To: product design
Subject: kick-off, ducted quadcopter for 4K filming, 85 mm class

Pilots who film indoors, a few metres from people, want a small ducted drone that records 4K on board and sends a live picture to their goggles. We plan 10,000 a year.

Targets
- Motor diagonal 85 mm. At most 130 x 130 mm over the guards, aerials excluded, and 65 mm tall with the pack fitted.
- At most 125 g ready to fly.
- Full thrust 1.8 N on each rotor, in bursts of 2 s. Sustained thrust at least three times the weight.
- Camera tilt adjustable from 15 to 35 degrees up, with a pocket key.
- A 10 N push on any guard must not bring it into the blades.
- It should fly on after a 1.5 m fall onto a hard floor.
- The pack changes without tools.
- With the pack off, a micro USB plug (grip 8.5 x 10.6 mm, corners rounded by 1 mm) must go in without opening the aircraft.
- Lights must show an onlooker below where the tail is.
- Dry air, 5 to 35 °C.

What it must take
- Flight pack: four-cell lithium polymer, 15.2 V, 260 mAh, 25 x 52 x 11 mm, 40C lasting and 80C for 3 s, XT30 plug.
- Camera system: a two-lens head 19 mm wide and 20 mm tall with an M2 thread in each side, and two recorder boards 29 mm square with M2 holes at 20 mm.
- A 5.8 GHz video transmitter on the same hole pattern and a 2.4 GHz receiver, both bought modules.

We have a toolroom, plastics and rubber moulding, CNC milling and turning, sheet metal work, carbon plate routing, 3D printing, a board assembly line and a wiring bench. Suppliers cover castings, springs, motors, magnets, optics, fasteners, cable and electronic modules.

Please come back with a layout, its load cases and a verdict on each target.

**Design reasoning**

Axes: x forward, y left, z up from the ground, origin under the middle of the rotor square.

**What each rotor must do**

1. **Loads.** I reckon with 113.9 g, with the main and light boards still bare, or 1.12 N. A hover takes 0.28 N per rotor. Full thrust is 4 x 1.8 = 7.2 N, 6.4 times the weight.

2. **Propeller: 2 inch, four blades.** An 85 mm diagonal puts neighbouring shafts 60.1 mm apart. Discs of 2.5 inch (63.5 mm) would overlap. Ideal power at 1.8 N, T^1.5/√(2ρA), is 34 W for a 50.8 mm disc and 43 W for a 40.6 mm one, so I take the larger. I estimate 10 mN m at 50,000 rpm, which is 52 W at the shaft.

3. **Motor: bought 1204 outrunner, 5000 rpm per volt, direct drive.** On 15.2 V it runs at 76,000 rpm unloaded. It gives 1.9 mN m per ampere, so 10 mN m takes 5.3 A in the winding, against a 12 A controller. The motor's lasting torque is about 7 mN m, so full thrust is for bursts. Thrust pulls the rotor up against a washer and clip under the lower bearing.

4. **Current limit.** Four shafts take 209 W. At about 72% efficiency the pack gives 19 A. The main board allows 20.8 A for 3 s, then 10.4 A, which are the pack's own ratings. Current goes with thrust^1.5, so 1.15 N per rotor takes 19 x (1.15/1.8)^1.5 = 9.7 A and 10 x 1.15/1.8 = 6.4 mN m. Both are less than a tenth inside their limits, on estimates, so a test must show that it can be sustained.

**A guard that is also the airframe**

5. **One PP moulding.** The alternative is a carbon cross with guards screwed on. Those guards would still need rings and struts of their own, and the plate and its screws would come on top. The single moulding comes to about 12.1 g. PC would add a third to that, and PP bends where stiffer plastics crack.

6. **Rings and struts.** Each ring is 58.6 mm outside and 5.2 mm tall. Its outside is set 0.5 mm off centre, so that just above the ledge inside its foot the wall grows from 1.3 mm beside the bay to 2.3 mm where it faces away from the aircraft. The wall stands 2.1 mm from the blade tips. Four struts 1.6 mm wide and one deeper arm join each ring and the centre bay to a motor seat. If the arm alone carried 1.8 N, its most stressed place, about 15 mm from the shaft, would see 27 N mm on a section 2.8 mm wide and 2.4 mm deep: about 10 MPa, a third of PP's yield strength.

7. **Motor screws.** Four M2 x 4 screws pass through the 2.3 mm seat and 1.7 mm into the motor's foot. A 5 mm screw would reach 2.7 mm, and the windings start at 2.6 mm.

**Square boards between round guards**

8. **Main board turned 45 degrees.** The rings come within 13.7 mm of the middle along the diagonals. A 28.5 mm board set square would put its corners at 20.2 mm, deep inside the rings. Turned, its edges lie at 14.25 mm over notches in the rings, and its corners reach out between them. It stands on four silicone dampers, because its motion sensor must not feel the rotors.

9. **Recorder on its own bridge.** Recorder and transmitter weigh 11.5 g. Stacked on the main board they would load its dampers. An ABS carrier stands on the rings instead and carries them on four M2 studs. It also presses the front and rear dampers by a set 0.3 mm.

**Pack low, out by hand**

10. **Pack under the bay, crosswise.** On the canopy's roof, about 55 mm higher, its 31.6 g would lift the centre of mass by 31.6/113.9 x 55 = 15 mm. Below, it lies between four kerbs with 0.3 mm of play a side and against two rubber pads. Lengthwise band and pads would hold it by friction alone, and a knock could slide it out, so a lip of the frame stands 0.3 mm past each end. A rubber band crosses its 25 mm side to hooks front and rear. At full thrust the pack pulls with 0.0316 x 7.2/0.1139 = 2.0 N, and the band should hold 5.5 N.

11. **Set-up port.** The USB socket faces down. A window of 9.1 x 11.1 mm in the bay's floor, its corners rounded by 1 mm as the plug's are, passes the plug.

**A camera that tilts and stays put**

12. **The canopy is the bracket.** A separate bracket would add a piece and its screws. Here one M2 screw on each side pulls a canopy cheek against the 19 mm head, and friction holds the angle. A lip on the carrier stops the head at 5 degrees and one in the roof at 40. The canopy is PP with a 1.1 mm wall. It is vented, since recorder and transmitter give off 4.1 W.

**Wires close to blades**

13. **Routes.** Three 0.9 mm wires run from each motor beside its arm and under the ring to the board. The battery leads go down behind the pack, where their XT30 plug is tied on edge under the rear left arm. Signal leads end in JST SH plugs. The camera's leads have a loop, so that the canopy can be lifted before they are unplugged. A fork on the carrier holds the aerials at the tail.

**Making, at 10,000 a year**

- Frame: injection moulded PP, no slides. Every face must draw up or down from a parting at the rings' lower edge, with about 1 degree of draft on the tall walls.
- Canopy: injection moulded PP, with a slide on each side for the hem, windows and camera screw holes.
- Propellers: injection moulded PC, one mould per hand. Our moulding wants blades of about 1 mm or more in PC, so just the tail thins to 0.3 mm.
- Carrier: injection moulded ABS, then drilled and tapped M2.
- Dampers: pressed silicone, with pins for bore and cups.
- Main board and light board: FR4, assembled in house.
- Bought: motors, camera system, transmitter, receiver, aerial, pack, plugs, light socket, capacitor, pads, band, tie, tape, spacers, nuts and screws.

**Assembly**

1. Screw the motors on from below. Fit the pads and the light board.
2. Solder capacitor and signal leads to the main board, and push the dampers into its ears.
3. Set the board on its posts and drive the two side screws. Solder motor and battery leads from above, and tie the plug.
4. Build the recorder stack on its carrier, set it on the frame, drive the front screw from below and push the plugs in.
5. Screw the camera into the canopy and connect it. Lower the canopy, then drive two foot screws from below and one rear screw from above.
6. Fit the propellers by hand of rotation, two screws each, then the pack and its band.

Service: a propeller comes off with two screws, the canopy with three. The canopy's rear screw also holds the carrier, so the rear damper loses its squeeze whenever the canopy is off. I accept that to save a screw.

**Check against the brief**

- 85 mm diagonal: met, 60.1 x √2 = 85.
- 130 x 130 mm: met, 119.4 mm each way. Canopy and lenses stay inside that square. The video aerial trails about 21 mm behind it.
- 65 mm tall: met, 56 mm from the band under the pack to the roof.
- 125 g: not shown yet. The 113.9 g counts the main and light boards bare. Apart from the capacitor and the light socket, their components aren't in the model yet and may weigh 11.1 g at most, so populated boards must be weighed.
- 1.8 N per rotor for 2 s: to be tested. The current limit allows 3 s.
- Sustained three times the weight: to be tested. I expect 4 x 1.15/1.12 = 4.1.
- Tilt 15 to 35 degrees: met, 5 to 40 between stops, set with a 1.3 mm hex key. The friction is to be tested.
- 10 N on a guard: to be tested. With a wall of 1.3 mm all round I estimate that 12 N would close the gap, and at 35 °C, where I take PP to be a quarter softer, 12 x 0.75 = 9 N. So the wall is at least 1.8 mm just above the ledge on the sides that face away from the aircraft. With the ledge, its second moment of area rises there from 2.8 to at least 5.1 mm4, or 1.8 times. If half of the give is the wall's and half the struts', the gap closes at 9/(0.5 + 0.5/1.8) = 11.6 N, so the margin is small. The split must be worked out before the mould is cut; if the struts give much more, they must be thickened. The thicker wall takes 1.7 g, and the carrier's key is 2 mm wide to fit between the rear rings.
- 1.5 m fall: to be tested. It brings 1.68 J, and a hard hit will push a ring into the blades. Once the aircraft lies on the floor the main board cuts the motors, but not at a bump in flight, which would drop it. After a knock of more than 10 g it compares the force that its motion sensor feels with the thrust that the rotors' speeds give. In flight the two agree; on the floor the sensor feels the weight, whatever the rotors do. If they differ by more than 0.3 of the weight for 0.5 s, the motors stop until the pilot arms them again. At a thrust close to the weight the two agree on the floor too, so after such a knock the motors also stop if the aircraft lies more than 60 degrees over for 0.5 s. If it stands nearer upright at such a thrust, neither rule stops them, and the pilot must disarm them by radio. Both rules have yet to be added to the main board's specification. The test must show that this tells a fall from a bump, and that turning blades and ring outlast the touch. If not, the rules must be adjusted, or the ring stiffened or its gap widened.
- Pack without tools: met, a band and a plug.
- USB with the pack off: to be tested. A window of 8.8 x 11 mm with corners rounded by 1.5 mm would leave the plug just 0.04 mm at its corners, which moulding tolerance can use up. This one leaves at least 0.25 mm all round, about as much as the floor's ribs and kerbs allow. I reckon with 0.05 mm for the window's size and 0.1 mm each for its place and the socket's, which is 0.25 mm at worst, and the board gives a little on its dampers.
- Tail lights: not shown yet. The light board is in place at x = -50, but its two lamps facing down aren't drawn. They must be added and their brightness settled.
- 5 to 35 °C: to be tested. The main board relies on the rotors' air and would overheat under load in still air. It measures its own temperature and warns the pilot in his picture from 85 °C. At 95 °C, but only with the rotors stopped, it switches off recorder, camera, transmitter and lights, and it lets neither them nor the motors start again above 75 °C. In flight it just warns and leaves the thrust alone. The test must show that these limits come early enough. At 5 °C PP is more brittle and the pack gives less, so fall and full thrust must be tested there too. Dry air needs no seals.
- Pack, camera system and radio modules: met at nominal sizes. The pack has 0.6 mm of play in all in length and in width, so its tolerance and swelling must be agreed with the supplier. Recorder and transmitter sit on their own holes, the camera on its side threads, the receiver on foam tape, and the pack has its XT30 plug.

Weak spots I accept:
- Camera and recorder put the centre of mass about 4 mm ahead of the middle, so the front rotors carry (30.05 + 4)/60.1 = 57% in a hover.
- The blades are thicker than ideal, which I estimate takes a tenth more power.

design.py (build123d, millimetres) builds the pieces and their assembly, and ends with product, the parts list, where each made piece names the folder of its shop programs. Its other words: bodies: what moves as one, the first standing still; joins: how the copies of a body hold; joints: a tree, each at 0 in the pose drawn; holds_by: the pair that keeps a setting, or hand, or load; flexible: thin and springy; stops: copies that meet at the end of a range; cables: drawn only; order: each copy with the way it comes from, and how far; show: about six seconds of the product at work; in_place: wound, tied or threaded where it sits; yearly: how many are made in a year; spec: the ratings, loads, sizes and flows of such a product; turn: leaves its place by turning; drives: what moves each axis; balances: it walks, flies, swims or balances. Part 1 of 2:

FILE: design.py
"""Ducted 85 mm quadcopter for 4K filming. x is forward, y to the left, z up."""
from functools import cache
from math import atan2, cos, degrees, hypot, radians, sin, tan

from build123d import *

BASE = (Align.CENTER, Align.CENTER, Align.MIN)
DRAFT, SHUT_OFF = tan(radians(1)), tan(radians(3))

# Rotor square
DIAGONAL = 85
HALF = DIAGONAL / 2 * cos(radians(45))
ROTORS = {  # side in x, side in y, sense from above (1 = counter-clockwise), angle of the propeller screws
    "front right": (1, -1, -1, 99), "rear right": (-1, -1, 1, 122), "rear left": (-1, 1, -1, 60), "front left": (1, 1, 1, 95)}

# Frame
RING_OUT, RING_IN, RING_Z, RING_TOP, RING_LIP = 28.8, 27.5, 19.3, 24.5, 0.9
RING_GROWTH = 1  # of the wall, from the side by the bay to the side that faces away from the aircraft
LEDGE_R, LEDGE_H = 26.2, (0.8, 1.4)  # inside each ring, below the blade tips; its height at the rim and at the wall
SEAT_Z, SEAT_TOP, SEAT_FLAT = 5.7, 8, 9
STRUT_PITCH, STRUTS, STRUT_OFFSET, STRUT_W = 72, 4, 7.3, 1.6
STRUT_UPPER = [(SEAT_FLAT, SEAT_TOP), (19.2, 13.4), (LEDGE_R + 0.3, RING_Z + 0.7)]
STRUT_LOWER = [(SEAT_FLAT, SEAT_Z), (20.8, 11.8), (28.5, 18.9)]
SEAT_VENT_AT, SEAT_VENT_D, SEAT_BORE = 7.4, 1.3, 4.4
WEB_AT, WEB_R, WEB_T, TIE_AT = 47.4, 6.2, 1.1, 32.4
FLOOR_Z, FLOOR_TOP, FLOOR_W = 12.6, 13.8, 26.2
ARM_W, ARM_KNEE, CROSS_T, CROSS_TOP = 3, 11.4, 1.3, 18.8  # an arm from the bay to each seat, and a cross of ribs between the arms
ARM_UPPER = [(STRUT_OFFSET, SEAT_TOP), (SEAT_FLAT, SEAT_TOP), (15, 14), (22, 16.4), (LEDGE_R, RING_Z)]
ARM_LOWER = [(STRUT_OFFSET, SEAT_Z), (10.5, SEAT_Z), (15.8, ARM_KNEE), (21.5, ARM_KNEE), (23.5, FLOOR_Z)]
KERB_T, KERB_L, KERB_Z = 1.2, 4, 9.2
GRIP, GRIP_STEM, GRIP_AT, GRIP_RECESS = (10, 1), 3, 9.4, 0.4  # non-slip rubber pads, buttoned into the floor
POST_D, POST_TOP, POST_CORE_D, POST_CORE_TOP, RIB_W = 4, 22, 2.2, 15.5, 9.6  # posts hollowed from below
HOOK_END, HOOK_W, HOOK_SEAT, HOOK_TIP, HOOK_TOP = 24, 2.7, 14.7, 1.7, 16.4
NOTCH_L, NOTCH_Z = 17, 22.3
FOOT_X, FOOT_Y, LUG_R, LUG_Z = 54.4, 6.4, 2.8, 17.7
EAR_ANGLE, EAR, EAR_TOP, EAR_SLOPE = 216, (2, 3.4), 25.8, 20
LIGHT_X, LIGHT_Z, LIGHT_HOLES, LIGHT_BOSS_D, LIGHT_BOSS_H = -50, 18.5, 7.9, 3.8, 4.8  # between the rear rings
PILOT_17, CLEAR_17, PILOT_2, CLEAR_2 = 1.35, 1.9, 1.6, 2.2  # holes for screws of 1.7 and 2

# Motor 1204, heights from its mounting face
BELL_D, BELL_Z, BELL_RIM, PROP_SEAT, CAP_Z, CAP_HUB_D = 16, 3.2, 9, 10.3, 8.3, 7.6
CAP_SPIGOT_D, CAP_SPIGOT_Z = 15, 7.7
CAP_BOSS_D, END_PLAY = 2.8, 0.05  # the boss bears on the upper bearing's inner ring when the rotor is pushed down
YOKE_ID, MAGNET_ID, POLES = 14, 12.4, 12
STATOR_D, STATOR_Z, STACK, SLOTS, TUBE_D, COIL_END = 12, 3.3, 4, 9, 6, 0.7
TOOTH_W, STATOR_BACK, COIL_W, COIL_L = 1.3, 0.7, 2.6, 1.6
MOTOR_FOOT_T, MOTOR_PCD, SCREW_FLANGE_D = 2.3, 9, 4.8  # 4 x M2 on a 9 mm circle; the flanged screws end 0.9 below the coils
BEARING = (2, 5, 2.5)
BEARING_Z = (0.7, 4.8)
SHAFT_Z, SHAFT_TOP, PROP_SHAFT_D = -0.6, 15.2, 1.5

# Propeller, 2 inch with four blades; rows: radius, leading edge y and z, trailing edge y and z
HUB_D, HUB_H, PROP_HOLES, BLADES, BLADE_TAIL = 9.4, 5, 2.5, 4, 0.3
BLADE = [(3.4, 2.2, 3.9, -2.2, 1.3), (6, 3.4, 4.3, -3.5, 0.6), (9, 4.5, 4.4, -4.4, 0.5), (12, 4.6, 4.4, -4.6, 0.6), (16, 4.1, 4.4, -4.2, 1.1),
         (20, 3.2, 4.3, -3.3, 1.9), (23, 2.2, 4.1, -2.4, 2.5), (24.6, 1.4, 3.9, -1.6, 2.9), (25.4, 0.6, 3.7, -0.7, 3.3)]
BLADE_T = (1.5, 1.45, 1.35, 1.25, 1.2, 1.2, 1.15, 1.15, 1)  # at each row, up to the least wall in PC
BLADE_TAPER = (0.6, 0.6, 0.6, 0.6, 0.8, 1.3, 1.4, 1, 0.4)  # length over which it thins to the tail, longest where the blade is fast
# The aerofoil ahead of the taper, over the back to the round nose and along the face: share of its length, height above the chord in thicknesses
AEROFOIL = [(1, 0.53), (0.68, 0.7), (0.36, 0.72), (0.09, 0.5), (0, 0), (0.09, -0.33), (0.36, -0.28), (0.68, -0.28), (1, -0.38)]

# Main board on its dampers: 26 x 26 whoop pattern, one corner forward
BOARD_W, BOARD_HOLES, BOARD_T, BOARD_Z = 28.5, 26, 1, 23.5
POST_AT = BOARD_HOLES * cos(radians(45))
POSTS = [(POST_AT, 0), (-POST_AT, 0), (0, POST_AT), (0, -POST_AT)]
DAMPER_D, DAMPER_WAIST, DAMPER_BORE, DAMPER_H, DAMPER_CUP = 4.8, 3, 1.7, 4, (3.5, 0.5)
BOARD_TURN, BOARD_EAR_R, BOARD_NECK = 45, 2.7, 2  # keyhole ears
# On the board, whose +x edge faces the front left motor
PHASE_HOLES, PHASE_EDGE, PHASE_HOLE_D = (-8.8, -5.9, -3), 13.1, 0.9
SUPPLY_HOLES, SUPPLY_HOLE_D = {"minus": (-8.4, 12.3), "plus": (-5, 12.3)}, 1.7
CAP_AT, CAP_D, CAP_L, CAP_PITCH, CAP_LEAD, CAP_HOLE_D, CAP_STANDOFF = (-6.7, 8.2), 6.3, 7.7, 2.5, 0.6, 0.8, 1.7
USB_AT, WINDOW = (6.3, -6.3), (9.1, 11.1)  # the socket points down; the bay's window passes a micro USB plug's 8.5 x 10.6 grip
PAD_PITCH, PAD_EDGE, SIGNAL_D, LIVE_D = 1.3, 13.1, 0.7, 0.8  # JST SH contacts take insulation of 0.4 to 0.8
PAD_ROWS = {"camera": (3, 1.4, 3), "receiver": (3, 6.6, 3), "video": (0, 4.6, 4), "lights": (2, 1.4, 3)}  # edge, first pad along it, pads
LIGHT_BOARD, LIGHT_MOUTH = (7, 20.4, 0.8), 2.6

# JST SH plugs and side-entry sockets
SH_PITCH, SH_DEPTH, SH_HEIGHT, SH_NOSE, SH_GRIP, SH_TIGHT = 1, 4.25, 2.9, (3, 1.9), (2, 2.8), 0.04

# Recorder stack: 20 x 20 M2 pattern
STACK_X, STACK_HOLES, RECORDER_W, RECORDER_T, SPACER_H = 6, 20, 29, 1, 3
STUD_L, STUD_SEAT, STUD_WELL_D, STUD_PAD = 14, 28.4, 4.1, (6.2, 2.4)  # screws from below, on which the stack is built
STACK_POSTS = [(STACK_X + a * STACK_HOLES / 2, b * STACK_HOLES / 2) for a in (1, -1) for b in (1, -1)]
CARRIER_Z, CARRIER_TOP, CARRIER_BAR, CARRIER_NOSE, RECORDER_Z = 27, 28.5, 3.6, 34.15, 31.3  # carrier
CARRIER_LIP, CARRIER_FOOT, CARRIER_FOOT_AT, DAMPER_SQUEEZE = (1.6, 9, 2.1), (2, 1.5), (22.2, 3), 0.3
CARRIER_BOSS_TOP = 30.9  # for the front screw, which comes from below so that the stack lifts off as one
CARRIER_KEY, CARRIER_KEY_X, CARRIER_KEY_Z = (2.4, 2), -29.3, 22.5  # between the rear rings
FORK, FORK_TOP = (2.4, 4.2), 37.6
FORK_SLOT = [(32.2, 0.5), (36.1, 0.5), (36.45, 0.3), (36.65, 0.3), (FORK_TOP, 0.8)]  # z and half width; the aerials snap in under its barbs
UPPER_Z = RECORDER_Z + RECORDER_T + SPACER_H
VTX_Z, VTX_W, VTX_T = UPPER_Z + RECORDER_T + SPACER_H, 25, 0.8
RECEIVER_X, RECEIVER, TAPE_T = 26.7, (11, 10, 2.4), 0.8
RECORDER_PORT_Y, VTX_PORT_Y = 4, 3.5
AERIAL_PLUG, UFL_BASE, UFL_D, UFL_H = (-3.5, 3.5), 0.35, 2, 0.9  # U.FL
COAX_D, COAX_Z, COLLAR, AERIAL_DROOP = 1.1, 35.85, (2, 2.4), 12  # the collar bears on the fork when the aerial is pulled
AERIAL_WAY = [(-9, 3.9, 40.5), (-18.4, 4.1, 38.6), (FORK[0] / 2 + COLLAR[1] - TIE_AT, 0, COAX_Z), (-FORK[0] / 2 - TIE_AT, 0, COAX_Z), (-43, 0, 35.2), (-55, 0, 33.1)]

# Camera head: 19 mm micro size with M2 side threads
PIVOT_X, PIVOT_Z, TILT, TILT_RANGE = 40, 40.2, 20, (5, 40)
CAMERA_W, CAMERA_H, CAMERA_BACK, CAMERA_SEAM, CAMERA_SHOULDER, CAMERA_FRONT = 19, 20, -6.7, (-3.6, -2.8), 1.8, 4.5
LENS_BORE, LENS_THREAD, SENSOR = 5, (7, 0.35, 4), (4, 3, 0.6)  # M7 x 0.35
LIVE_PORT_Z, SENSOR_PORT_Z = -1.5, 4  # in the back
CASE_SCREWS, CASE_SCREW = [(7, 7.5), (-7, -7.5)], (1.4, 5)
LENS_D, LENS_PITCH, LENS_FRONT, GLASS_D = 9.6, 10, 11.2, 7.4

# Canopy; rows: x, height of the spine, half width at the shoulder, drop of the roof to the shoulder
WALL, GROOVE_DEPTH, FLANK_LEAN = 1.1, 0.35, 0.03
CANOPY = [(-47.5, 39.2, 5.3, 1.6), (-39, 38.3, 7.9, 2.6), (-30, 39.6, 10.6, 4), (-18, 43.2, 14, 5.3), (-6, 47.4, 16.1, 6), (6, 51, 17, 6.2),
          (16, 53.4, 16.4, 5.4), (24, 55.1, 14.7, 4.4), (32, 56, 12.9, 4.6), (39, 56, 11.5, 4.8), (45, 54.3, 10.4, 4.4), (50, 48.6, 9.2, 4.2),
          (53.8, 39, 7.9, 4), (56.7, 27.5, 6.4, 3)]
HEM = [(-47, 37.9), (-41.4, 35.6), (-35.5, 33.1), (-27, 31.3), (-18, 31.7), (-7.7, 33.3), (-1.1, 36.4), (2.7, 39.5), (6, 41.1), (10.5, 40.9), (16.7, 38.1),
       (21.7, 35.9), (27.7, 34.7), (37, 34.4), (42.1, 32.2), (45, 31), (48.3, 28.9), (51, 26), (52, 22.5)]
FLANK_FROM = 3.4
CHEEK_WINDOWS = [  # corners as x, z
    [(23.6, 50), (34.6, 51), (42.9, 47), (41, 44.3), (37.4, 42), (36.7, 37.9), (33.8, 38)],
    [(37.2, 51.1), (40, 51.4), (40.5, 49.1)],
    [(45.4, 43.1), (48.4, 43.4), (52, 33.6), (51.6, 31.4), (47, 33), (42.3, 36.3)]]
WINDOW_CORNERS = (1, 0.25, 1.3)
CREASE, BROW_LINE = [(24, 48.6), (21.5, 35)], [(44.2, 50.9), (46.4, 49.3), (48, 47.2)]
BROW_SLIT = [(29.6, 6.4), (35.5, 6.4), (40, 7.3), (43.2, 8.7), (39.5, 9), (34, 8.3)]
BROW_DISH = [(27, 5.7), (35.5, 5.6), (40, 6.8), (39, 8.2), (33.5, 8.9)]
VENTS = [(12.5, 8.7, 3.1), (7.4, 8.8, 3.1), (15, 13.2, 3.1), (10.2, 13.4, 3.1), (5.4, 13.6, 3.1), (-31.8, 6.7, 2), (-29.4, 4.7, 1.4),
         (-19, 9.6, 1.8), (-20.4, 6.7, 1.5), (-17, 7.3, 1.4), (-18.2, 4.5, 1.2), (-14.4, 5.1, 1.5)]
OVAL_AT, OVAL = (-7.3, 8.6), (2.6, 1.8)
SCOOP_X, SCOOP, SCOOP_RAMP = 20.9, (3.8, 10.4), 25.6
SPINE_SLOTS, SPINE_SLOT = (3.3, -2.2, -8), (1, 2.6)
GROOVES = [([(10.3, 0), (16.4, 10.3)], 0.7), ([(17.6, 10), (23.2, 10.2)], 1.2), ([(10.3, 0), (5.6, 3.6), (3, 9.9)], 0.7), ([(2.2, 10.2), (-4, 11)], 1.2),
           ([(2.6, 1), (-0.2, 4.4)], 0.8), ([(-2.9, 1), (-5.9, 4.5)], 0.8), ([(-8.7, 1), (-11.8, 4.1)], 0.8)]
TAIL_SLOT = [(-19, 1), (-24, 2.1), (-33, 2.7), (-42, 3.4), (-49, 4.7)]
LENS_OPENING_W, LENS_OPENING_X, LENS_OPENING_Z = 12.2, 39.5, 30.8
ARCH = [(6.3, 18), (6.2, 22), (3.6, 26.6), (0, 28.8)]
LEG_R, LEG_TOP, FOOT_R, FOOT_T, LEG_BORE = 2.3, 36, 2.7, 1.1, 6
PAD_W, PAD_DRAFT, PIVOT_BOSS_D, PIVOT_BOSS_Y = 4.2, 0.6, 4.6, 12.1
TILT_STOP, TILT_STOP_RIB, TILT_STOP_Z = (1.1, 6), 4.5, 52.6  # ribbed lip that the upper lens meets
WELL_R, WELL_BORE_R = 2.6, 1.75  # rear leg, screwed through its floor

# Flight battery, strapped across the bay, and its plugs
BATTERY, BATTERY_Z, BATTERY_EDGE, BATTERY_PLAY, BAND_D, BAND_SPREAD = (25, 52, 11), 1, 2.5, 0.3, 1.2, 4
LASTING_AMPS, BURST_AMPS, BURST_SECONDS = 10.4, 20.8, 3  # 40C and 80C of 0.26 Ah, to which the main board limits the current
BALANCE_PLUG, BALANCE_PITCH, BALANCE_LEAD, BALANCE_AT = (14.8, 7.5, 4.1), 2.5, 4, (4.6, 4.5)  # JST XH, five ways
PLUG, PLUG_NOSE, PLUG_PITCH, CUP_L, LEAD_PLUG_L, BATTERY_PLUG_L, LEAD_D = (10.2, 5.2), 5.5, 5, 2, 10.5, 5.5, 1.7  # XT30
PLUG_AT, PLUG_ANGLE, TIE_BACK = (-16.3, 21.5, ARM_KNEE - PLUG[0] / 2), 84, 4.7  # on edge behind the pack, tied under the rear left arm
STRAP, STRAP_HEAD, STRAP_OVER = (1, 2.5), (5, 4.7, 3.6), 16.1  # cable tie 2.5 x 100


def both_sides(points):
    """A half outline in (x, y), closed by its mirror image."""
    return points + [(x, -y) for x, y in reversed(points) if y]


def about_middle(slot):
    """Heights and half widths, as a closed outline in (y, z)."""
    return [(y, z) for z, y in both_sides(slot)]


def on_edge(edge, along, out):
    """A point on the main board, by its edge (0 to 3, counter-clockwise from +x) and its distance from the middle."""
    return [(out, along), (-along, out), (-out, -along), (along, -out)][edge]


@cache
def motor_spider():
    """Four struts that leave the ring's underside and close as a pentagon round the motor seat, and the arm that runs to the bay."""
    bay, sides = DIAGONAL / 2 - FLOOR_W / 2, 360 // STRUT_PITCH
    with BuildPart() as arm:
        with BuildSketch(Plane.XZ):
            Polygon(*ARM_LOWER, (bay + 0.2, FLOOR_Z), (bay + 0.2, FLOOR_TOP), (bay - 0.3, RING_Z), *reversed(ARM_UPPER), align=None)
        extrude(amount=ARM_W, both=True)
        with BuildSketch(Plane.YZ):
            Polygon(*about_middle([(SEAT_Z, ARM_W / 2 - (RING_Z - SEAT_Z) * DRAFT), (RING_Z, ARM_W / 2)]), align=None)
        extrude(amount=DIAGONAL / 2, mode=Mode.INTERSECT)
    with BuildPart() as spider:
        with BuildSketch(Plane.XZ):
            with BuildLine():
                Polyline(STRUT_UPPER[0], (0, SEAT_TOP), (0, SEAT_Z), STRUT_LOWER[0])
                ThreePointArc(*STRUT_LOWER)
                Polyline(STRUT_LOWER[-1], (STRUT_LOWER[-1][0], STRUT_UPPER[-1][1]), STRUT_UPPER[-1])
                ThreePointArc(*STRUT_UPPER)
            make_face()
        revolve(axis=Axis.Z)
        with BuildSketch():
            RegularPolygon(STRUT_OFFSET + STRUT_W / 2, sides, major_radius=False, rotation=STRUT_PITCH / 2)
            with PolarLocations(STRUT_OFFSET, STRUTS, 0, STRUTS * STRUT_PITCH):
                Rectangle(STRUT_W, RING_OUT, align=(Align.CENTER, Align.MAX))
            with PolarLocations(SEAT_VENT_AT, sides, STRUT_PITCH / 2):
                Circle(SEAT_VENT_D / 2, mode=Mode.SUBTRACT)
            with PolarLocations(MOTOR_PCD / 2, 4, 45):
                Circle(CLEAR_2 / 2, mode=Mode.SUBTRACT)
            Circle(SEAT_BORE / 2, mode=Mode.SUBTRACT)
        extrude(amount=RING_TOP, mode=Mode.INTERSECT)
        add(arm.part, rotation=(0, 0, 225))
    return spider.part


def make_frame():
    centres = [(a * HALF, b * HALF) for a in (1, -1) for b in (1, -1)]
    height = RING_TOP - RING_Z
    lean = height * DRAFT
    with BuildPart() as web:  # arched web between two rings
        with BuildSketch(Plane.XZ):
            Polygon((WEB_R, RING_Z), (WEB_R + WEB_T + lean, RING_Z), (WEB_R + WEB_T, RING_TOP), (WEB_R + lean, RING_TOP), align=None)
        revolve(axis=Axis.Z, revolution_arc=140)
    with BuildPart() as bore:  # the duct, with its ledge and its flared lip
        with BuildSketch(Plane.XZ):
            Polygon((0, LUG_Z), (LEDGE_R, LUG_Z), (LEDGE_R, RING_Z + LEDGE_H[0]), (RING_IN, RING_Z + LEDGE_H[1]), (RING_IN + lean, RING_TOP - RING_LIP), (RING_IN + 0.35, RING_TOP),
                    (RING_IN + 0.35, EAR_TOP), (0, EAR_TOP), align=None)
        revolve(axis=Axis.Z)
    with BuildPart() as hook:  # for the battery band
        with BuildSketch(Plane.XY.offset(FLOOR_Z)), Locations((HOOK_END, 0)):
            Rectangle(HOOK_END - POST_AT, HOOK_W, align=(Align.MAX, Align.CENTER))
        extrude(amount=HOOK_TOP - FLOOR_Z, taper=1)
        with BuildSketch(Plane.XZ):
            Polygon((POST_AT, HOOK_SEAT), (HOOK_END - HOOK_TIP - 0.1, HOOK_SEAT), (HOOK_END - HOOK_TIP + 0.1, HOOK_TOP), (POST_AT, HOOK_TOP), align=None)
        extrude(amount=HOOK_W, both=True, mode=Mode.SUBTRACT)
    with BuildPart() as post:  # board post with its cross rib to the rings
        with BuildSketch(Plane.XZ):
            Polygon((POST_AT - 0.7, FLOOR_Z), (POST_AT + 0.7, FLOOR_Z), (POST_AT + 0.55, POST_TOP), (POST_AT - 0.55, POST_TOP), align=None)
        extrude(amount=RIB_W, both=True)
        with BuildSketch(Plane.YZ.offset(POST_AT)):
            Polygon(*about_middle([(FLOOR_Z + 0.3, POST_D / 2 + 0.4), (RING_Z, RIB_W / 2), (POST_TOP - 0.5, RIB_W / 2)]), align=None)
        extrude(amount=WEB_T, both=True, mode=Mode.INTERSECT)
        with Locations((POST_AT, 0, FLOOR_Z)):
            Cone(POST_D / 2 + (POST_TOP - FLOOR_Z) * DRAFT, POST_D / 2, POST_TOP - FLOOR_Z, align=BASE)
        with Locations((POST_AT, 0, POST_TOP)):  # spigot in the damper's lower cup
            Cone(DAMPER_CUP[0] / 2, DAMPER_CUP[0] / 2 - 0.1, DAMPER_CUP[1], align=BASE)
        add(hook.part)
    with BuildPart() as kerb:  # under the floor's rim, beside the pack's flank
        start = FLOOR_W / 2 - KERB_T - (BATTERY[0] / 2 + BATTERY_PLAY) / cos(radians(45))
        with BuildSketch(Plane.XZ.offset(-FLOOR_W / 2)):
            Polygon((-start, FLOOR_Z), (0.1 - start, KERB_Z), (1.3 - start, KERB_Z), (KERB_L - start, FLOOR_Z), align=None)
        extrude(amount=KERB_T)
        with BuildSketch(Plane.YZ), Locations((FLOOR_W / 2 - KERB_T / 2, 0)):
            Polygon(*about_middle([(KERB_Z, KERB_T / 2 - 0.08), (FLOOR_Z, KERB_T / 2)]), align=None)
        extrude(amount=FLOOR_W / 2, mode=Mode.INTERSECT)
    with BuildPart() as ear:
        with BuildSketch(Plane.XY.offset(RING_Z)), Locations((RING_OUT + 0.3, 0)):
            Rectangle(*EAR)
        extrude(amount=EAR_TOP - RING_Z, taper=2)
        split(bisect_by=Plane((0, EAR[1] / 2 - 1, EAR_TOP), z_dir=(0, -tan(radians(EAR_SLOPE)), 1)), keep=Keep.BOTTOM)
    with BuildPart() as frame:
        away, outside = 1 + RING_GROWTH / DIAGONAL, RING_OUT + RING_GROWTH / 2
        with Locations(*[(x * away, y * away, RING_Z) for x, y in centres]):  # off centre from the bore
            Cone(outside, outside - lean, height, align=BASE)
        with PolarLocations(WEB_AT, 4):
            add(web.part, rotation=(0, 0, 110))
        with BuildSketch(Plane.XY.offset(RING_Z)):
            with PolarLocations(TIE_AT, 4):
                Rectangle(WEB_T + 2 * lean, 6)
        extrude(amount=height, taper=1)
        # Battery bay
        with BuildSketch(Plane.XY.offset(FLOOR_Z)):
            RectangleRounded(FLOOR_W, FLOOR_W, 2, rotation=45)
            with GridLocations(0, 2 * GRIP_AT, 1, 2):
                Circle(GRIP_STEM / 2, mode=Mode.SUBTRACT)
            with PolarLocations(hypot(*USB_AT), 2):
                RectangleRounded(*WINDOW, 1, rotation=BOARD_TURN, mode=Mode.SUBTRACT)
        extrude(amount=FLOOR_TOP - FLOOR_Z)
        with BuildSketch(Plane.XY.offset(FLOOR_TOP)):
            with PolarLocations(0, 2, 45, 180):
                Rectangle(FLOOR_W + 0.8, CROSS_T)
        extrude(amount=CROSS_TOP - FLOOR_TOP, taper=1)
        with BuildSketch(Plane.XY.offset(FLOOR_Z)), GridLocations(0, 2 * GRIP_AT, 1, 2):
            Circle(GRIP[0] / 2 + 0.2)
        extrude(amount=GRIP_RECESS, mode=Mode.SUBTRACT)
        with PolarLocations(0, 4):
            add(post.part)
        end = BATTERY[1] / 2 + BATTERY_PLAY + KERB_T  # the side hooks reach past the pack's ends and carry a lip each
        with BuildSketch(Plane.XY.offset(FLOOR_Z)), GridLocations(0, end + HOOK_END - 1, 1, 2):
            Rectangle(HOOK_W - 0.3, end - HOOK_END + 1)
        extrude(amount=HOOK_SEAT - FLOOR_Z, taper=1)
        with BuildSketch(Plane.XY.offset(FLOOR_Z)), GridLocations(0, 2 * end - KERB_T, 1, 2):
            Rectangle(HOOK_W - 0.3, KERB_T)
        extrude(amount=KERB_Z - FLOOR_Z, taper=1)
        with Locations((LIGHT_X, LIGHT_HOLES, LIGHT_Z), (LIGHT_X, -LIGHT_HOLES, LIGHT_Z)):
            Cone(LIGHT_BOSS_D / 2, LIGHT_BOSS_D / 2 - 0.1, LIGHT_BOSS_H, align=BASE)
        # Lugs for the canopy's feet, and ears on the rear rings
        for side in (1, -1):
            with BuildSketch(Plane.XY.offset(LUG_Z)):
                SlotCenterPoint((FOOT_X - 2.6, side * (FOOT_Y + 2.6)), (FOOT_X, side * FOOT_Y), 2 * LUG_R)
            extrude(amount=RING_Z - LUG_Z)
            with BuildSketch(Plane.XY.offset(RING_Z)):
                with Locations(Location((FOOT_X - 4.2, side * (FOOT_Y + 4.2)), -side * 45)):
                    Rectangle(2.4, 4.6)
            extrude(amount=1.6, taper=3)
        with BuildPart():
            with Locations(Location((-HALF, HALF), EAR_ANGLE)):
                add(ear.part)
            mirror(about=Plane.XZ)
        with Locations(*centres):
            add(bore.part, mode=Mode.SUBTRACT)
        with BuildSketch(Plane.XY.offset(NOTCH_Z)):  # room for the main board's edges
            with PolarLocations(BOARD_W / 2 + 0.6, 4, 45):
                Rectangle(4, NOTCH_L)
        extrude(amount=RING_TOP - NOTCH_Z + 1, mode=Mode.SUBTRACT)
        with BuildPart():
            with Locations((HALF, HALF)):
                add(motor_spider())
            add(kerb.part, rotation=(0, 0, -45))
            mirror(about=Plane.XZ)
            mirror(about=Plane.YZ)
        with Locations((*POSTS[0], POST_CORE_TOP)):  # the carrier's front screw passes up through its post
            Cone(CLEAR_17 / 2 - 0.05, CLEAR_17 / 2 + 0.02, POST_TOP + DAMPER_CUP[1] - POST_CORE_TOP, align=BASE, mode=Mode.SUBTRACT)
            Cone(CLEAR_17 / 2, CLEAR_17 / 2 - 0.05, POST_CORE_TOP - FLOOR_Z, align=(Align.CENTER, Align.CENTER, Align.MAX), mode=Mode.SUBTRACT)
        with Locations(*[(x, y, FLOOR_Z) for x, y in POSTS[1:]]):
            Cone(PILOT_17 / 2 - 0.1, PILOT_17 / 2, POST_TOP + DAMPER_CUP[1] - FLOOR_Z, align=BASE, mode=Mode.SUBTRACT)
            Cone(POST_CORE_D / 2 + 0.1, POST_CORE_D / 2, POST_CORE_TOP - FLOOR_Z, align=BASE, mode=Mode.SUBTRACT)
        with Locations((FOOT_X, FOOT_Y, LUG_Z), (FOOT_X, -FOOT_Y, LUG_Z)):
            Cylinder(CLEAR_2 / 2, RING_Z - LUG_Z, align=BASE, mode=Mode.SUBTRACT)
        with Locations((LIGHT_X, LIGHT_HOLES, LIGHT_Z), (LIGHT_X, -LIGHT_HOLES, LIGHT_Z)):
            Cylinder(PILOT_17 / 2, LIGHT_BOSS_H, align=BASE, mode=Mode.SUBTRACT)
    return frame.part


def evened(rows, count):
    """Rows at even steps along the spine, on curves that pass through the given rows without overshoot."""
    steps = [hypot(b[0] - a[0], b[1] - a[1]) for a, b in zip(rows, rows[1:])]
    rates = [[(v - u) / h for u, v in zip(a, b)] for a, b, h in zip(rows, rows[1:], steps)]
    slopes = [rates[0], *([2 * p * q / (p + q) if p * q > 0 else 0 for p, q in zip(a, b)] for a, b in zip(rates, rates[1:])), rates[-1]]
    out = []
    for i in range(count):
        s, k = i * sum(steps) / (count - 1), 0
        while k < len(steps) - 1 and s > steps[k]:
            s, k = s - steps[k], k + 1
        t, h = s / steps[k], steps[k]
        out.append([(1 + 2 * t) * (1 - t) ** 2 * a + t * (1 - t) ** 2 * h * p + t * t * (3 - 2 * t) * b + t * t * (t - 1) * h * q
                    for a, b, p, q in zip(rows[k], rows[k + 1], slopes[k], slopes[k + 1])])
    return out


@cache
def canopy_body(depth=0.0):
    """The canopy as a full body, or what lies more than depth under its skin: an arched roof, round shoulders and leaning flanks."""
    rows, sections, roof, blend = evened(CANOPY, 24), [], 0.85, 2.5
    for k, (x, top, half, drop) in enumerate(rows):
        before, after = rows[max(k - 1, 0)], rows[min(k + 1, len(rows) - 1)]
        run, rise, widening = (b - a for a, b in zip(before[:3], after[:3]))
        shift = depth * rise / hypot(run, rise)
        inner = half + shift * widening / run - depth * hypot(1, widening / run)
        x, top, drop = x + shift - depth * (k == 0), top - depth * run / hypot(run, rise), drop * (inner / half) ** 1.2
        eave, knee, low = top - drop * roof ** 2, top - drop * (2 * roof - roof ** 2), RING_Z - depth
        foot = inner + FLANK_LEAN * (knee - low)
        flank = inner + FLANK_LEAN * (blend - depth)
        edges = [Edge.make_bezier((x, -inner * roof, eave), (x, 0, 2 * top - eave), (x, inner * roof, eave)), Edge.make_line((x, foot, low), (x, -foot, low))]
        for s in (1, -1):
            edges += [Edge.make_bezier((x, s * inner * roof, eave), (x, s * inner, knee), (x, s * flank, knee - blend + depth)),
                      Edge.make_line((x, s * flank, knee - blend + depth), (x, s * foot, low))]
        sections.append(Wire(edges))
    return Solid.make_loft(sections)


@cache
def canopy_outside():
    """The skin with the two legs, their feet and the seats of the camera screws."""
    with BuildPart() as outside:
        add(canopy_body())
        with Locations((FOOT_X, FOOT_Y, RING_Z), (FOOT_X, -FOOT_Y, RING_Z)):
            Cylinder(FOOT_R, FOOT_T, align=BASE)
        for side in (1, -1):
            with BuildSketch(Plane.XY.offset(RING_Z + FOOT_T / 2)):
                with Locations((FOOT_X, side * FOOT_Y)):
                    Circle(LEG_R)
            with BuildSketch(Plane.XY.offset(LEG_TOP)):
                with Locations((FOOT_X - 1.2, side * FOOT_Y)):
                    Circle(0.8)
            loft()
        with Locations((PIVOT_X, 0, PIVOT_Z)):
            Cylinder(PIVOT_BOSS_D / 2, 2 * PIVOT_BOSS_Y, rotation=(90, 0, 0))
    return outside.part


@cache
def canopy_room():
    """The hollow, less what hangs into it from the roof: leg bosses, camera pads, tilt stop and the rear leg."""
    with BuildPart() as room:
        add(canopy_body(WALL))
        with Locations((FOOT_X, FOOT_Y, RING_Z - 2), (FOOT_X, -FOOT_Y, RING_Z - 2)):
            Cone(LEG_R - 0.35, LEG_R, 30, align=BASE, mode=Mode.SUBTRACT)
        with Locations((FOOT_X, FOOT_Y, LENS_OPENING_Z - 2), (FOOT_X, -FOOT_Y, LENS_OPENING_Z - 2)):
            Cone(LEG_R - 0.3, LEG_R - 0.3 + 16 * SHUT_OFF, 16, align=BASE, mode=Mode.SUBTRACT)
        with Locations((-POST_AT, 0, CARRIER_TOP)):
            Cone(WELL_R, WELL_R + 20 * SHUT_OFF, 20, align=BASE, mode=Mode.SUBTRACT)
        with BuildSketch(Plane.XY.offset(PIVOT_Z - PAD_W / 2)):
            with GridLocations(0, CAMERA_W + 4 + PAD_W * tan(radians(PAD_DRAFT)), 1, 2), Locations((PIVOT_X, 0)):
                Rectangle(PAD_W, 4)
        extrude(amount=16, taper=-PAD_DRAFT, mode=Mode.SUBTRACT)
        with Locations((LENS_OPENING_X - TILT_STOP[0] / 2, 0, TILT_STOP_Z)):
            Box(*TILT_STOP, 4, align=BASE, mode=Mode.SUBTRACT)
            Box(TILT_STOP_RIB, WALL, 4, align=(Align.MAX, Align.CENTER, Align.MIN), mode=Mode.SUBTRACT)
    return room.part


def stroke(points, width):
    """A band of that width along a line, with round ends."""
    with BuildSketch() as band:
        for a, b in zip(points, points[1:]):
            SlotCenterPoint(((a[0] + b[0]) / 2, (a[1] + b[1]) / 2), b, width)
    return band.sketch


@cache
def roof_cuts():
    """What opens the canopy from above: vents, slits, scoop, tail fork, lens opening and the rear leg's well."""
    with BuildPart() as cuts:
        with BuildSketch(Plane.XY.offset(CARRIER_TOP + 4)):
            for x, y, d in VENTS:
                with Locations((x, y)):
                    Circle(d / 2)
            with Locations(OVAL_AT):
                Ellipse(*OVAL)
            with BuildLine():
                Spline(*BROW_SLIT[:4])
                Spline(*BROW_SLIT[3:], BROW_SLIT[0])
            make_face()
            mirror(about=Plane.XZ)
            with Locations((SCOOP_X, 0)):
                RectangleRounded(*SCOOP, 0.6)
            with Locations(*[(x, 0) for x in SPINE_SLOTS]):
                RectangleRounded(*SPINE_SLOT, 0.4)
            Polygon(*both_sides(TAIL_SLOT), align=None)
        extrude(amount=28)
        with Locations((-POST_AT, 0, CARRIER_TOP + WALL)):
            Cone(WELL_BORE_R, WELL_BORE_R + 30 * DRAFT, 30, align=BASE)
            Cylinder(CLEAR_17 / 2, 2 * WALL + 1)
        add(lens_opening())
    return cuts.part


def lens_opening():
    with BuildPart() as opening:
        with BuildSketch(Plane.XY.offset(LENS_OPENING_Z - 1)):
            with Locations((LENS_OPENING_X + 15, 0)):
                SlotOverall(30, LENS_OPENING_W + 0.4)
        extrude(amount=30)
        with BuildSketch(Plane.YZ.offset(LENS_OPENING_X - 1)):
            Polygon(*about_middle([(LENS_OPENING_Z, LENS_OPENING_W / 2 - 0.2), (LENS_OPENING_Z + 29, LENS_OPENING_W / 2 + 0.1)]), align=None)
            fillet(vertices().group_by(Axis.Y)[0], LENS_OPENING_W / 2 - 1)
        extrude(amount=22, mode=Mode.INTERSECT)
    return opening.part


@cache
def roof_grooves():
    """Chevrons and panel lines on the spine, the dishes round the brow slits and the ramp ahead of the scoop."""
    lines = [stroke(*groove) for groove in GROOVES]
    with BuildPart() as grooves:
        with BuildSketch(Plane.XY.offset(PIVOT_Z)):
            add(lines)
            Polygon(*BROW_DISH, align=None)
            mirror(about=Plane.XZ)
            Polygon(*both_sides([(SCOOP_RAMP, SCOOP[1] / 2 - 2), (SCOOP_X + 1, SCOOP[1] / 2 - 0.3)])[::-1], align=None)
        extrude(amount=20)
        add(canopy_body(GROOVE_DEPTH), mode=Mode.SUBTRACT)
    return grooves.part


@cache
def flank_cuts(side):
    """What opens one flank: all below the hem, three windows and the camera screw's hole; and the crease behind the cheek."""
    flank = Plane.XZ.offset(-side * FLANK_FROM)
    lines = [stroke(CREASE, 0.5), stroke(BROW_LINE, 0.6)]
    with BuildPart() as creases:
        with BuildSketch(flank):
            add(lines)
        extrude(amount=-side * 20)
        add(canopy_body(GROOVE_DEPTH), mode=Mode.SUBTRACT)
    with BuildPart() as cuts:
        with BuildSketch(flank):
            with BuildLine():
                Spline(*HEM)
                Polyline(HEM[-1], (HEM[-1][0] - 0.5, RING_Z + 2), (HEM[-1][0] - 0.5, RING_Z - 2), (HEM[0][0] - 3, RING_Z - 2), (HEM[0][0] - 3, HEM[0][1] + 3), (HEM[0][0], HEM[0][1] + 3), HEM[0])
            make_face()
            for corners, radius in zip(CHEEK_WINDOWS, WINDOW_CORNERS):
                with BuildLine():
                    FilletPolyline(*corners, radius=radius, close=True)
                make_face()
        extrude(amount=-side * 20)
        with Locations((PIVOT_X, side * CAMERA_W / 2, PIVOT_Z)):
            Cone(CLEAR_2 / 2 - 0.07, CLEAR_2 / 2 + 0.07, 8, rotation=(-90 * side, 0, 0))
        add(creases.part)
    return cuts.part


@cache
def underside_cuts():
    """The arch between the legs and the pilot holes in the feet."""
    with BuildPart() as cuts:
        with BuildSketch(Plane.YZ.offset(FOOT_X - 5)):
            with BuildLine():
                Line(*ARCH[:2])
                ThreePointArc(*ARCH[1:])
                mirror(about=Plane.YZ)
                Line(ARCH[0], (-ARCH[0][0], ARCH[0][1]))
            make_face()
        extrude(amount=9)
        with Locations((FOOT_X, FOOT_Y, RING_Z - 2), (FOOT_X, -FOOT_Y, RING_Z - 2)):
            Cone(LEG_R - 0.25, LEG_R - 0.05, 12, align=BASE, mode=Mode.SUBTRACT)
        with Locations((FOOT_X, FOOT_Y, RING_Z - 1), (FOOT_X, -FOOT_Y, RING_Z - 1)):
            Cone(PILOT_2 / 2, PILOT_2 / 2 - 0.08, LEG_BORE + 1, align=BASE)
    return cuts.part


def make_canopy():
    with BuildPart() as canopy:
        add(canopy_outside())
        add(roof_grooves(), mode=Mode.SUBTRACT)
        add(canopy_room(), mode=Mode.SUBTRACT)
        add(roof_cuts(), mode=Mode.SUBTRACT)
        for side in (1, -1):
            add(flank_cuts(side), mode=Mode.SUBTRACT)
        add(underside_cuts(), mode=Mode.SUBTRACT)
    return canopy.part


def propeller(sense):
    """Four cambered blades with a round nose and a tapered tail; the hub has the T-mount: bore 1.5, two M2 holes 5 apart."""
    with BuildPart() as blade:
        for (r, lead_y, lead_z, trail_y, trail_z), thickness, taper in zip(BLADE, BLADE_T, BLADE_TAPER):
            lead, trail = Vector(sense * lead_y, lead_z), Vector(sense * trail_y, trail_z)
            body = trail - lead - (trail - lead).normalized() * taper
            section = [lead + body * share + Vector(0, height * thickness) for share, height in AEROFOIL]
            with BuildSketch(Plane.YZ.offset(r)):
                with BuildLine():
                    add(Edge.make_spline(section, parameters=list(range(len(section)))))
                    Polyline(section[-1], trail - Vector(0, BLADE_TAIL / 2), trail + Vector(0, BLADE_TAIL / 2), section[0])
                make_face()
        loft()
    with BuildPart() as prop:
        Cone(HUB_D / 2, HUB_D / 2 - 2 * HUB_H * DRAFT, HUB_H, align=BASE)
        chamfer(prop.edges().group_by(Axis.Z)[-1], 0.3)
        with PolarLocations(0, BLADES, 45):
            add(blade.part)
        Cylinder(PROP_SHAFT_D / 2 + 0.01, HUB_H, align=BASE, mode=Mode.SUBTRACT)
        Cone(PROP_SHAFT_D / 2 + 0.3, PROP_SHAFT_D / 2, 0.3, align=BASE, mode=Mode.SUBTRACT)
        with PolarLocations(PROP_HOLES, 2):
            Cylinder(CLEAR_2 / 2, HUB_H, align=BASE, mode=Mode.SUBTRACT)
        with PolarLocations(2.7, 2, 90):  # cored from below
            Cone(1, 0.9, HUB_H - 1.2, align=BASE, mode=Mode.SUBTRACT)
    return prop.part


def make_propeller_ccw():
    return propeller(1)


def make_propeller_cw():
    return propeller(-1)


def make_damper():
    """Spool that floats a corner of the main board, the same at both ends: the post's spigot lies in one cup, the screw's head in the other."""
    groove = BOARD_Z - POST_TOP
    r, waist, bore, cup = DAMPER_D / 2, DAMPER_WAIST / 2, DAMPER_BORE / 2, DAMPER_CUP[0] / 2
    lower = [(bore, DAMPER_CUP[1]), (cup - 0.1, DAMPER_CUP[1]), (cup, 0), (r, 0), (r, groove), (waist, groove)]
    with BuildPart() as damper:
        with BuildSketch(Plane.XZ):
            Polygon(*lower, *[(x, DAMPER_H - z) for x, z in reversed(lower)], align=None)
            fillet(vertices().group_by(Axis.X)[-1], 0.25)
        revolve(axis=Axis.Z)
    return damper.part


def make_recorder_carrier():
    """Bridge over the main board: four posts for the recorder, a tongue for the receiver and a fork for the aerials.

    Its screws draw its feet down on the rings and ties, which sets the squeeze of the front and rear dampers; a key between the rear rings keeps it from turning.
    """
    damper_top = POST_TOP + DAMPER_H - DAMPER_SQUEEZE
    rear = STACK_X - STACK_HOLES / 2
    with BuildPart() as carrier:
        with BuildSketch(Plane.XY.offset(CARRIER_Z)):
            outline = both_sides([(STACK_X + STACK_HOLES / 2, STACK_HOLES / 2), (rear, STACK_HOLES / 2), (-POST_AT + 2, 0)])
            Polygon(*outline, align=None)
            offset(amount=CARRIER_BAR / 2 + 0.6)
            with Locations((STACK_X - 0.5, 0)):
                RectangleRounded(STACK_HOLES - CARRIER_BAR - 1, STACK_HOLES - CARRIER_BAR, 2.5, mode=Mode.SUBTRACT)
            with Locations(((POST_AT - 2 + CARRIER_NOSE) / 2, 0)):
                RectangleRounded(CARRIER_NOSE - POST_AT + 2, RECEIVER[1], 0.4)
            with Locations((-POST_AT - 1, 0)):
                RectangleRounded(2 * WELL_R + 3, RECEIVER[1] - 1, 0.8)
            with Locations((-POST_AT, 0)):
                Rectangle(TIE_AT + FORK[0] / 2 - POST_AT, FORK[1], align=(Align.MAX, Align.CENTER))
        extrude(amount=CARRIER_TOP - CARRIER_Z)
        with BuildSketch(Plane.XY.offset(CARRIER_TOP)):  # the camera's back meets this lip at its least tilt
            with Locations((CARRIER_NOSE, 0)):
                Rectangle(*CARRIER_LIP[:2], align=(Align.MAX, Align.CENTER))
        extrude(amount=CARRIER_LIP[2], taper=1)
        with BuildSketch(Plane.XY.offset(CARRIER_Z)):
            with GridLocations(2 * CARRIER_FOOT_AT[0], 2 * CARRIER_FOOT_AT[1], 2, 2):
                Rectangle(*CARRIER_FOOT)
            with GridLocations(2 * TIE_AT, 0, 2, 1):
                Rectangle(*FORK)
        extrude(amount=RING_TOP - CARRIER_Z, taper=1)
        with BuildSketch(Plane.XY.offset(CARRIER_Z)), Locations((CARRIER_KEY_X, 0)):
            Rectangle(*CARRIER_KEY)
        extrude(amount=CARRIER_KEY_Z - CARRIER_Z, taper=1)
        chamfer(carrier.edges().group_by(Axis.Z)[0], 0.4)
        with BuildSketch(Plane.XY.offset(CARRIER_TOP)), Locations((-TIE_AT, 0)):
            Rectangle(*FORK)
        extrude(amount=FORK_TOP - CARRIER_TOP, taper=1)
        with BuildSketch(Plane.YZ.offset(-TIE_AT)):
            Polygon(*about_middle(FORK_SLOT), align=None)
        extrude(amount=FORK[0], both=True, mode=Mode.SUBTRACT)
        with Locations(*[(x, y, damper_top) for x, y in POSTS[:2]]):
            Cone(DAMPER_D / 2 - 0.1, DAMPER_D / 2, CARRIER_Z - damper_top, align=BASE)
        with Locations((*POSTS[0], CARRIER_TOP)):
            Cone(1.9, 1.85, CARRIER_BOSS_TOP - CARRIER_TOP, align=BASE)
        for post, d in zip(POSTS, (PILOT_17, CLEAR_17)):
            with Locations((*post, damper_top)):
                Cylinder(d / 2, CARRIER_BOSS_TOP - damper_top, align=BASE, mode=Mode.SUBTRACT)
        with Locations(*[(x, y, CARRIER_Z) for x, y in STACK_POSTS]):
            Cone(STUD_PAD[0] / 2, STUD_PAD[0] / 2 - 0.05, STUD_PAD[1], align=BASE)
            Cone(2.1, 2, RECORDER_Z - CARRIER_Z, align=BASE)
            Cone(STUD_WELL_D / 2 + 0.03, STUD_WELL_D / 2, STUD_SEAT - CARRIER_Z, align=BASE, mode=Mode.SUBTRACT)
            Cylinder(1, RECORDER_Z - CARRIER_Z, align=BASE, mode=Mode.SUBTRACT)  # tapped M2
    return carrier.part


def make_main_board():
    """Flight controller and four motor controllers; a damper's waist is squeezed through the neck of each ear."""
    with BuildPart() as board:
        with BuildSketch():
            Rectangle(BOARD_W, BOARD_W)
            with PolarLocations(POST_AT, 4, 45):
                Circle(BOARD_EAR_R)
            fillet([corner for corner in vertices() if min(abs(corner.X), abs(corner.Y)) < BOARD_HOLES / 2], 1)
            with PolarLocations(POST_AT, 4, 45):
                Circle(DAMPER_WAIST / 2, mode=Mode.SUBTRACT)
                Rectangle(BOARD_EAR_R + 1, BOARD_NECK, align=(Align.MIN, Align.CENTER), mode=Mode.SUBTRACT)
            fillet([corner for corner in vertices() if hypot(corner.X, corner.Y) > POST_AT + DAMPER_WAIST / 2], 0.6)
            with Locations(*[on_edge(edge, along, PHASE_EDGE) for edge in range(4) for along in PHASE_HOLES]):
                Circle(PHASE_HOLE_D / 2, mode=Mode.SUBTRACT)
            with Locations(*SUPPLY_HOLES.values()):
                Circle(SUPPLY_HOLE_D / 2, mode=Mode.SUBTRACT)
            with Locations(CAP_AT), GridLocations(CAP_PITCH, 0, 2, 1):
                Circle(CAP_HOLE_D / 2, mode=Mode.SUBTRACT)
        extrude(amount=BOARD_T)
    return board.part


def make_light_board():
    """Strip under the tail with two lamps that shine down"""
    with BuildPart() as board:
        with BuildSketch():
            RectangleRounded(*LIGHT_BOARD[:2], 2.5)
            with Locations((0, LIGHT_HOLES), (0, -LIGHT_HOLES)):
                Circle(CLEAR_17 / 2, mode=Mode.SUBTRACT)
        extrude(amount=LIGHT_BOARD[2])
    return board.part


# Bought: JST SH plugs and sockets. The socket's mouth is at x = 0 and faces +x; the nose is keyed by two bevels.
@cache
def sh_nose(ways, tight=0):
    with BuildPart() as nose:
        with BuildSketch(Plane.YZ):
            Rectangle((ways + 1) * SH_PITCH + tight, SH_NOSE[1])
            chamfer(vertices().group_by(Axis.Y)[-1], 0.4)
        extrude(amount=-SH_NOSE[0])
    return nose.part


def sh_plug(ways):
    with BuildPart() as plug:
        Box(SH_GRIP[0], (ways + 2) * SH_PITCH, SH_GRIP[1], align=(Align.MIN, Align.CENTER, Align.CENTER))
        add(sh_nose(ways, SH_TIGHT))
    return plug.part


@cache
def sh_socket(ways):
    with BuildPart() as socket:
        Box(SH_DEPTH, (ways + 2) * SH_PITCH, SH_HEIGHT, align=(Align.MAX, Align.CENTER, Align.CENTER))
        add(sh_nose(ways), mode=Mode.SUBTRACT)
    return socket.part


def make_signal_plug():
    return sh_plug(3)


def make_video_plug():
    return sh_plug(4)


def make_light_socket():
    return sh_socket(3)


# Bought: the motor, part by part
def make_motor_base():
    with BuildPart() as base:
        with BuildSketch():
            Circle(BELL_D / 2 - 0.2)
            Circle(BELL_D / 2 - 1.2, mode=Mode.SUBTRACT)
            with PolarLocations(0, 2, 0, 180):
                Rectangle(BELL_D - 1.6, 3.4)
            Circle(TUBE_D / 2 + 0.6)
            with PolarLocations(MOTOR_PCD / 2, 4):
                Circle(1, mode=Mode.SUBTRACT)
        extrude(amount=MOTOR_FOOT_T)
        with Locations(Rot(0, 0, 45) * Pos(0.7 - BELL_D / 2, 0, 1)):  # way for the three leads
            Box(2.4, 5, 2, align=BASE, mode=Mode.SUBTRACT)
        Cylinder(TUBE_D / 2, STATOR_Z + STACK, align=BASE)
        Cylinder(BEARING[1] / 2 - 0.4, STATOR_Z + STACK, align=BASE, mode=Mode.SUBTRACT)
        Cylinder(BEARING[1] / 2, BEARING_Z[0] + BEARING[2], align=BASE, mode=Mode.SUBTRACT)
        with Locations((0, 0, BEARING_Z[1])):
            Cylinder(BEARING[1] / 2, BEARING[2], align=BASE, mode=Mode.SUBTRACT)
    return base.part


def stator_sheet():
    with BuildSketch() as sheet:
        Circle(STATOR_D / 2)
        Circle(STATOR_D / 2 - 0.45, mode=Mode.SUBTRACT)
        with PolarLocations(STATOR_D / 2, SLOTS, 180 / SLOTS):
            Rectangle(2, 0.9, mode=Mode.SUBTRACT)
        with PolarLocations(4.5, SLOTS):
            Rectangle(2.6, TOOTH_W)
        Circle(TUBE_D / 2 + STATOR_BACK)
        Circle(TUBE_D / 2, mode=Mode.SUBTRACT)
    return sheet.sketch


def make_motor_stator():
    with BuildPart() as stator:
        with BuildSketch(Plane.XY.offset(STATOR_Z)):
            add(stator_sheet())
        extrude(amount=STACK)
    return stator.part


def make_motor_windings():
    with BuildPart() as coil:
        with BuildSketch(Plane.YZ.offset(TUBE_D / 2 + STATOR_BACK + 0.05)):
            with Locations((0, STATOR_Z + STACK / 2)):
                RectangleRounded(COIL_W, STACK + 2 * COIL_END, 0.9)
                Rectangle(TOOTH_W, STACK, mode=Mode.SUBTRACT)
        extrude(amount=COIL_L)
    with BuildPart() as windings:
        with Locations((0, 0, STATOR_Z - 0.5)):  # the links from coil to coil
            Cylinder(4, 0.4, align=BASE)
            Cylinder(3.3, 0.4, align=BASE, mode=Mode.SUBTRACT)
        with PolarLocations(0, SLOTS):
            add(coil.part)
    return windings.part


def make_motor_bearing():
    bore, outside, width = BEARING
    with BuildPart() as bearing:
        Cylinder(outside / 2, width, align=BASE)
        Cylinder(bore / 2, width, align=BASE, mode=Mode.SUBTRACT)
        with BuildSketch(Plane.XY, Plane.XY.offset(width)):  # shields
            Circle(outside / 2 - 0.4)
            Circle(bore / 2 + 0.4, mode=Mode.SUBTRACT)
        extrude(amount=0.1, both=True, mode=Mode.SUBTRACT)
    return bearing.part


def make_motor_bell():
    with BuildPart() as bell:
        with Locations((0, 0, BELL_Z)):
            Cylinder(BELL_D / 2, BELL_RIM - BELL_Z - 0.3, align=BASE)
            Cylinder(YOKE_ID / 2, BELL_RIM - BELL_Z, align=BASE, mode=Mode.SUBTRACT)
        with Locations((0, 0, CAP_SPIGOT_Z)):
            Cylinder(CAP_SPIGOT_D / 2, BELL_RIM - CAP_SPIGOT_Z, align=BASE, mode=Mode.SUBTRACT)
    return bell.part


def make_motor_magnets():
    with BuildPart() as magnets:
        with BuildSketch(Plane.XY.offset(STATOR_Z)):
            Circle(YOKE_ID / 2)
            Circle(MAGNET_ID / 2, mode=Mode.SUBTRACT)
            with PolarLocations(YOKE_ID / 2 - 0.15, POLES):
                Rectangle(2, 0.6, align=(Align.MAX, Align.CENTER), mode=Mode.SUBTRACT)
        extrude(amount=STACK + 0.4)
    return magnets.part


def make_motor_cap():
    rim, spigot, boss, foot = BELL_RIM - 0.3, CAP_SPIGOT_D / 2, CAP_BOSS_D / 2, BEARING_Z[1] + BEARING[2] + END_PLAY
    with BuildPart() as cap:
        with BuildSketch(Plane.XZ):
            Polygon((1, foot), (boss, foot), (boss, CAP_Z), (spigot - 0.7, CAP_Z), (spigot - 0.7, CAP_SPIGOT_Z), (spigot, CAP_SPIGOT_Z), (spigot, rim), (BELL_D / 2, rim),
                    (BELL_D / 2 - 0.3, BELL_RIM), (CAP_HUB_D / 2 + 0.4, PROP_SEAT - 0.6), (CAP_HUB_D / 2, PROP_SEAT), (1, PROP_SEAT), align=None)
        revolve(axis=Axis.Z)
        with BuildSketch(Plane.XY.offset(CAP_Z - 1)):  # four windows between the spokes
            Circle(spigot - 0.5)
            Circle(CAP_HUB_D / 2 + 0.5, mode=Mode.SUBTRACT)
            with PolarLocations(0, 2, 45, 180):
                Rectangle(BELL_D, 1.4, mode=Mode.SUBTRACT)
            fillet(vertices(), 0.8)
            with PolarLocations(PROP_HOLES, 2):
                Circle(1)
        extrude(amount=4, mode=Mode.SUBTRACT)
    return cap.part

def make_motor_shaft():
    r, step = BEARING[0] / 2, PROP_SHAFT_D / 2
    with BuildPart() as shaft:
        with BuildSketch(Plane.XZ):
            Polygon((0, SHAFT_Z), (r, SHAFT_Z), (r, 0), (step, 0), (step, 0.4), (r, 0.4), (r, PROP_SEAT - 0.1), (step, PROP_SEAT - 0.1), (step, SHAFT_TOP - 0.2), (step - 0.2, SHAFT_TOP), (0, SHAFT_TOP), align=None)
        revolve(axis=Axis.Z)
    return shaft.part


def make_motor_washer():
    with BuildPart() as washer:
        with Locations((0, 0, 0.4)):
            Cylinder(1.5, BEARING_Z[0] - 0.4, align=BASE)
            Cylinder(BEARING[0] / 2, 1, align=BASE, mode=Mode.SUBTRACT)
    return washer.part


def make_motor_clip():
    with BuildPart() as clip:
        with BuildSketch():
            Circle(1.8)
            Circle(PROP_SHAFT_D / 2, mode=Mode.SUBTRACT)
            Rectangle(2, 1.2, align=(Align.MIN, Align.CENTER), mode=Mode.SUBTRACT)
        extrude(amount=0.4)
    return clip.part


# Bought: the camera system. The head looks along +x, its pivot is the y axis.
def camera_slab(start, end):
    with BuildPart() as slab:
        with BuildSketch(Plane.YZ.offset(start)):
            RectangleRounded(CAMERA_W, CAMERA_H, 1.5)
            with Locations(*CASE_SCREWS):
                Circle(CASE_SCREW[0] / 2 + 0.1, mode=Mode.SUBTRACT)
        extrude(amount=end - start)
    return slab.part


def lens_places():
    return Locations((0, LENS_PITCH / 2), (0, -LENS_PITCH / 2))


def make_camera_housing():
    with BuildPart() as housing:
        with BuildSketch(Plane.YZ.offset(CAMERA_SEAM[1])):
            RectangleRounded(CAMERA_W, CAMERA_H, 1.5)
        with BuildSketch(Plane.YZ.offset(CAMERA_SHOULDER)):
            RectangleRounded(CAMERA_W, CAMERA_H, 5)
        with BuildSketch(Plane.YZ.offset(CAMERA_FRONT)):
            RectangleRounded(LENS_D + 1.4, CAMERA_H, 5)
        loft(ruled=True)
        with Locations((0, CAMERA_W / 2, 0), (0, -CAMERA_W / 2, 0)):
            Cylinder(1, 7, rotation=(90, 0, 0), mode=Mode.SUBTRACT)
        with BuildSketch(Plane.YZ.offset(CAMERA_SEAM[1])), Locations(*CASE_SCREWS):
            Circle(CASE_SCREW[0] / 2)
        extrude(amount=3.2, mode=Mode.SUBTRACT)
        with BuildSketch(Plane.YZ.offset(CAMERA_SEAM[1])), lens_places():
            Circle(LENS_THREAD[0] / 2)
        extrude(amount=CAMERA_FRONT - CAMERA_SEAM[1], mode=Mode.SUBTRACT)
    return housing.part


def make_camera_sensor_board():
    with BuildPart() as board:
        add(camera_slab(*CAMERA_SEAM))
        with BuildSketch(Plane.YZ.offset(CAMERA_SEAM[1])), lens_places():
            Rectangle(*SENSOR[:2])
        extrude(amount=SENSOR[2])
    return board.part


def make_camera_back():
    with BuildPart() as back:
        add(camera_slab(CAMERA_BACK, CAMERA_SEAM[0]))
        chamfer(back.edges().group_by(Axis.X)[0], 0.5)
        with Locations((CAMERA_BACK, 0, SENSOR_PORT_Z)):
            Box(2, 9, 2.2, mode=Mode.SUBTRACT)
        with Locations(CAMERA_PORT):
            add(sh_socket(3))
            add(sh_nose(3), mode=Mode.SUBTRACT)
        with BuildSketch(Plane.YZ.offset(CAMERA_BACK)), Locations(*CASE_SCREWS):
            Circle(CASE_SCREW[0] + 0.1)
        extrude(amount=CASE_SCREW[0], mode=Mode.SUBTRACT)
    return back.part


def make_camera_lens():
    r, glass, length = LENS_D / 2, GLASS_D / 2, LENS_FRONT - CAMERA_FRONT
    neck, depth = LENS_THREAD[0] / 2, LENS_THREAD[2]
    with BuildPart() as lens:
        with BuildSketch(Plane.XZ):
            Polygon((LENS_BORE / 2, -depth), (neck, -depth), (neck, 0), (r - 0.8, 0), (r - 0.8, 2), (r, 2.6), (r, length - 0.3), (r - 0.3, length), (glass + 0.2, length), (glass, length - 0.4), (glass, length - 1.4), (LENS_BORE / 2, length - 1.4), align=None)
        revolve(axis=Axis.Z)
    return lens.part


def make_camera_glass():
    with BuildPart() as glass:
        with BuildSketch(Plane.XZ):
            with BuildLine():
                Polyline((0, 1.3), (0, 0), (GLASS_D / 2, 0), (GLASS_D / 2, 0.5))
                TangentArc((0, 1.3), (GLASS_D / 2, 0.5), tangent=(1, 0))
            make_face()
        revolve(axis=Axis.Z)
    return glass.part


def stack_board(width, thickness, parts):
    """A bought board on the 20 mm pattern; parts: x, y, length, width, height (negative: underneath)."""
    with BuildPart() as board:
        with BuildSketch():
            RectangleRounded(width, width, 2.5)
            with GridLocations(STACK_HOLES, STACK_HOLES, 2, 2):
                Circle(CLEAR_2 / 2, mode=Mode.SUBTRACT)
        extrude(amount=thickness)
        for x, y, length, wide, height in parts:
            with Locations((x, y, thickness if height > 0 else height)):
                Box(length, wide, abs(height), align=BASE)
    return board.part


def make_recorder_lower_board():
    """Card slot and supply underneath; on top the connector to the upper board and two sockets."""
    parts = [(0, 7.5, 12, 13, -1.6), (-2, -6, 5, 5, -1.2), (4, -12, 4, 3, -1.2), (-4, -12.3, 3, 2, -1), (-11.5, 0, 3, 10, SPACER_H), (1, 0, 10, 10, 1)]
    with BuildPart() as board:
        add(stack_board(RECORDER_W, RECORDER_T, parts))
        with Locations(*RECORDER_PORTS):
            add(sh_socket(3))
    return board.part


def make_recorder_upper_board():
    """Video processor, memory and Wi-Fi."""
    return stack_board(RECORDER_W, RECORDER_T, [(0, 1, 13, 13, 1.3), (12, 0, 3.5, 11, 1.2), (-11, 0, 5, 7, 1), (0, 11.5, 9, 4, 1), *[(x, -12.3, 1.6, 2.4, 0.9) for x in (-6, -3, 0, 3, 6)], (-1, -13, 3, 2, -1.6)])
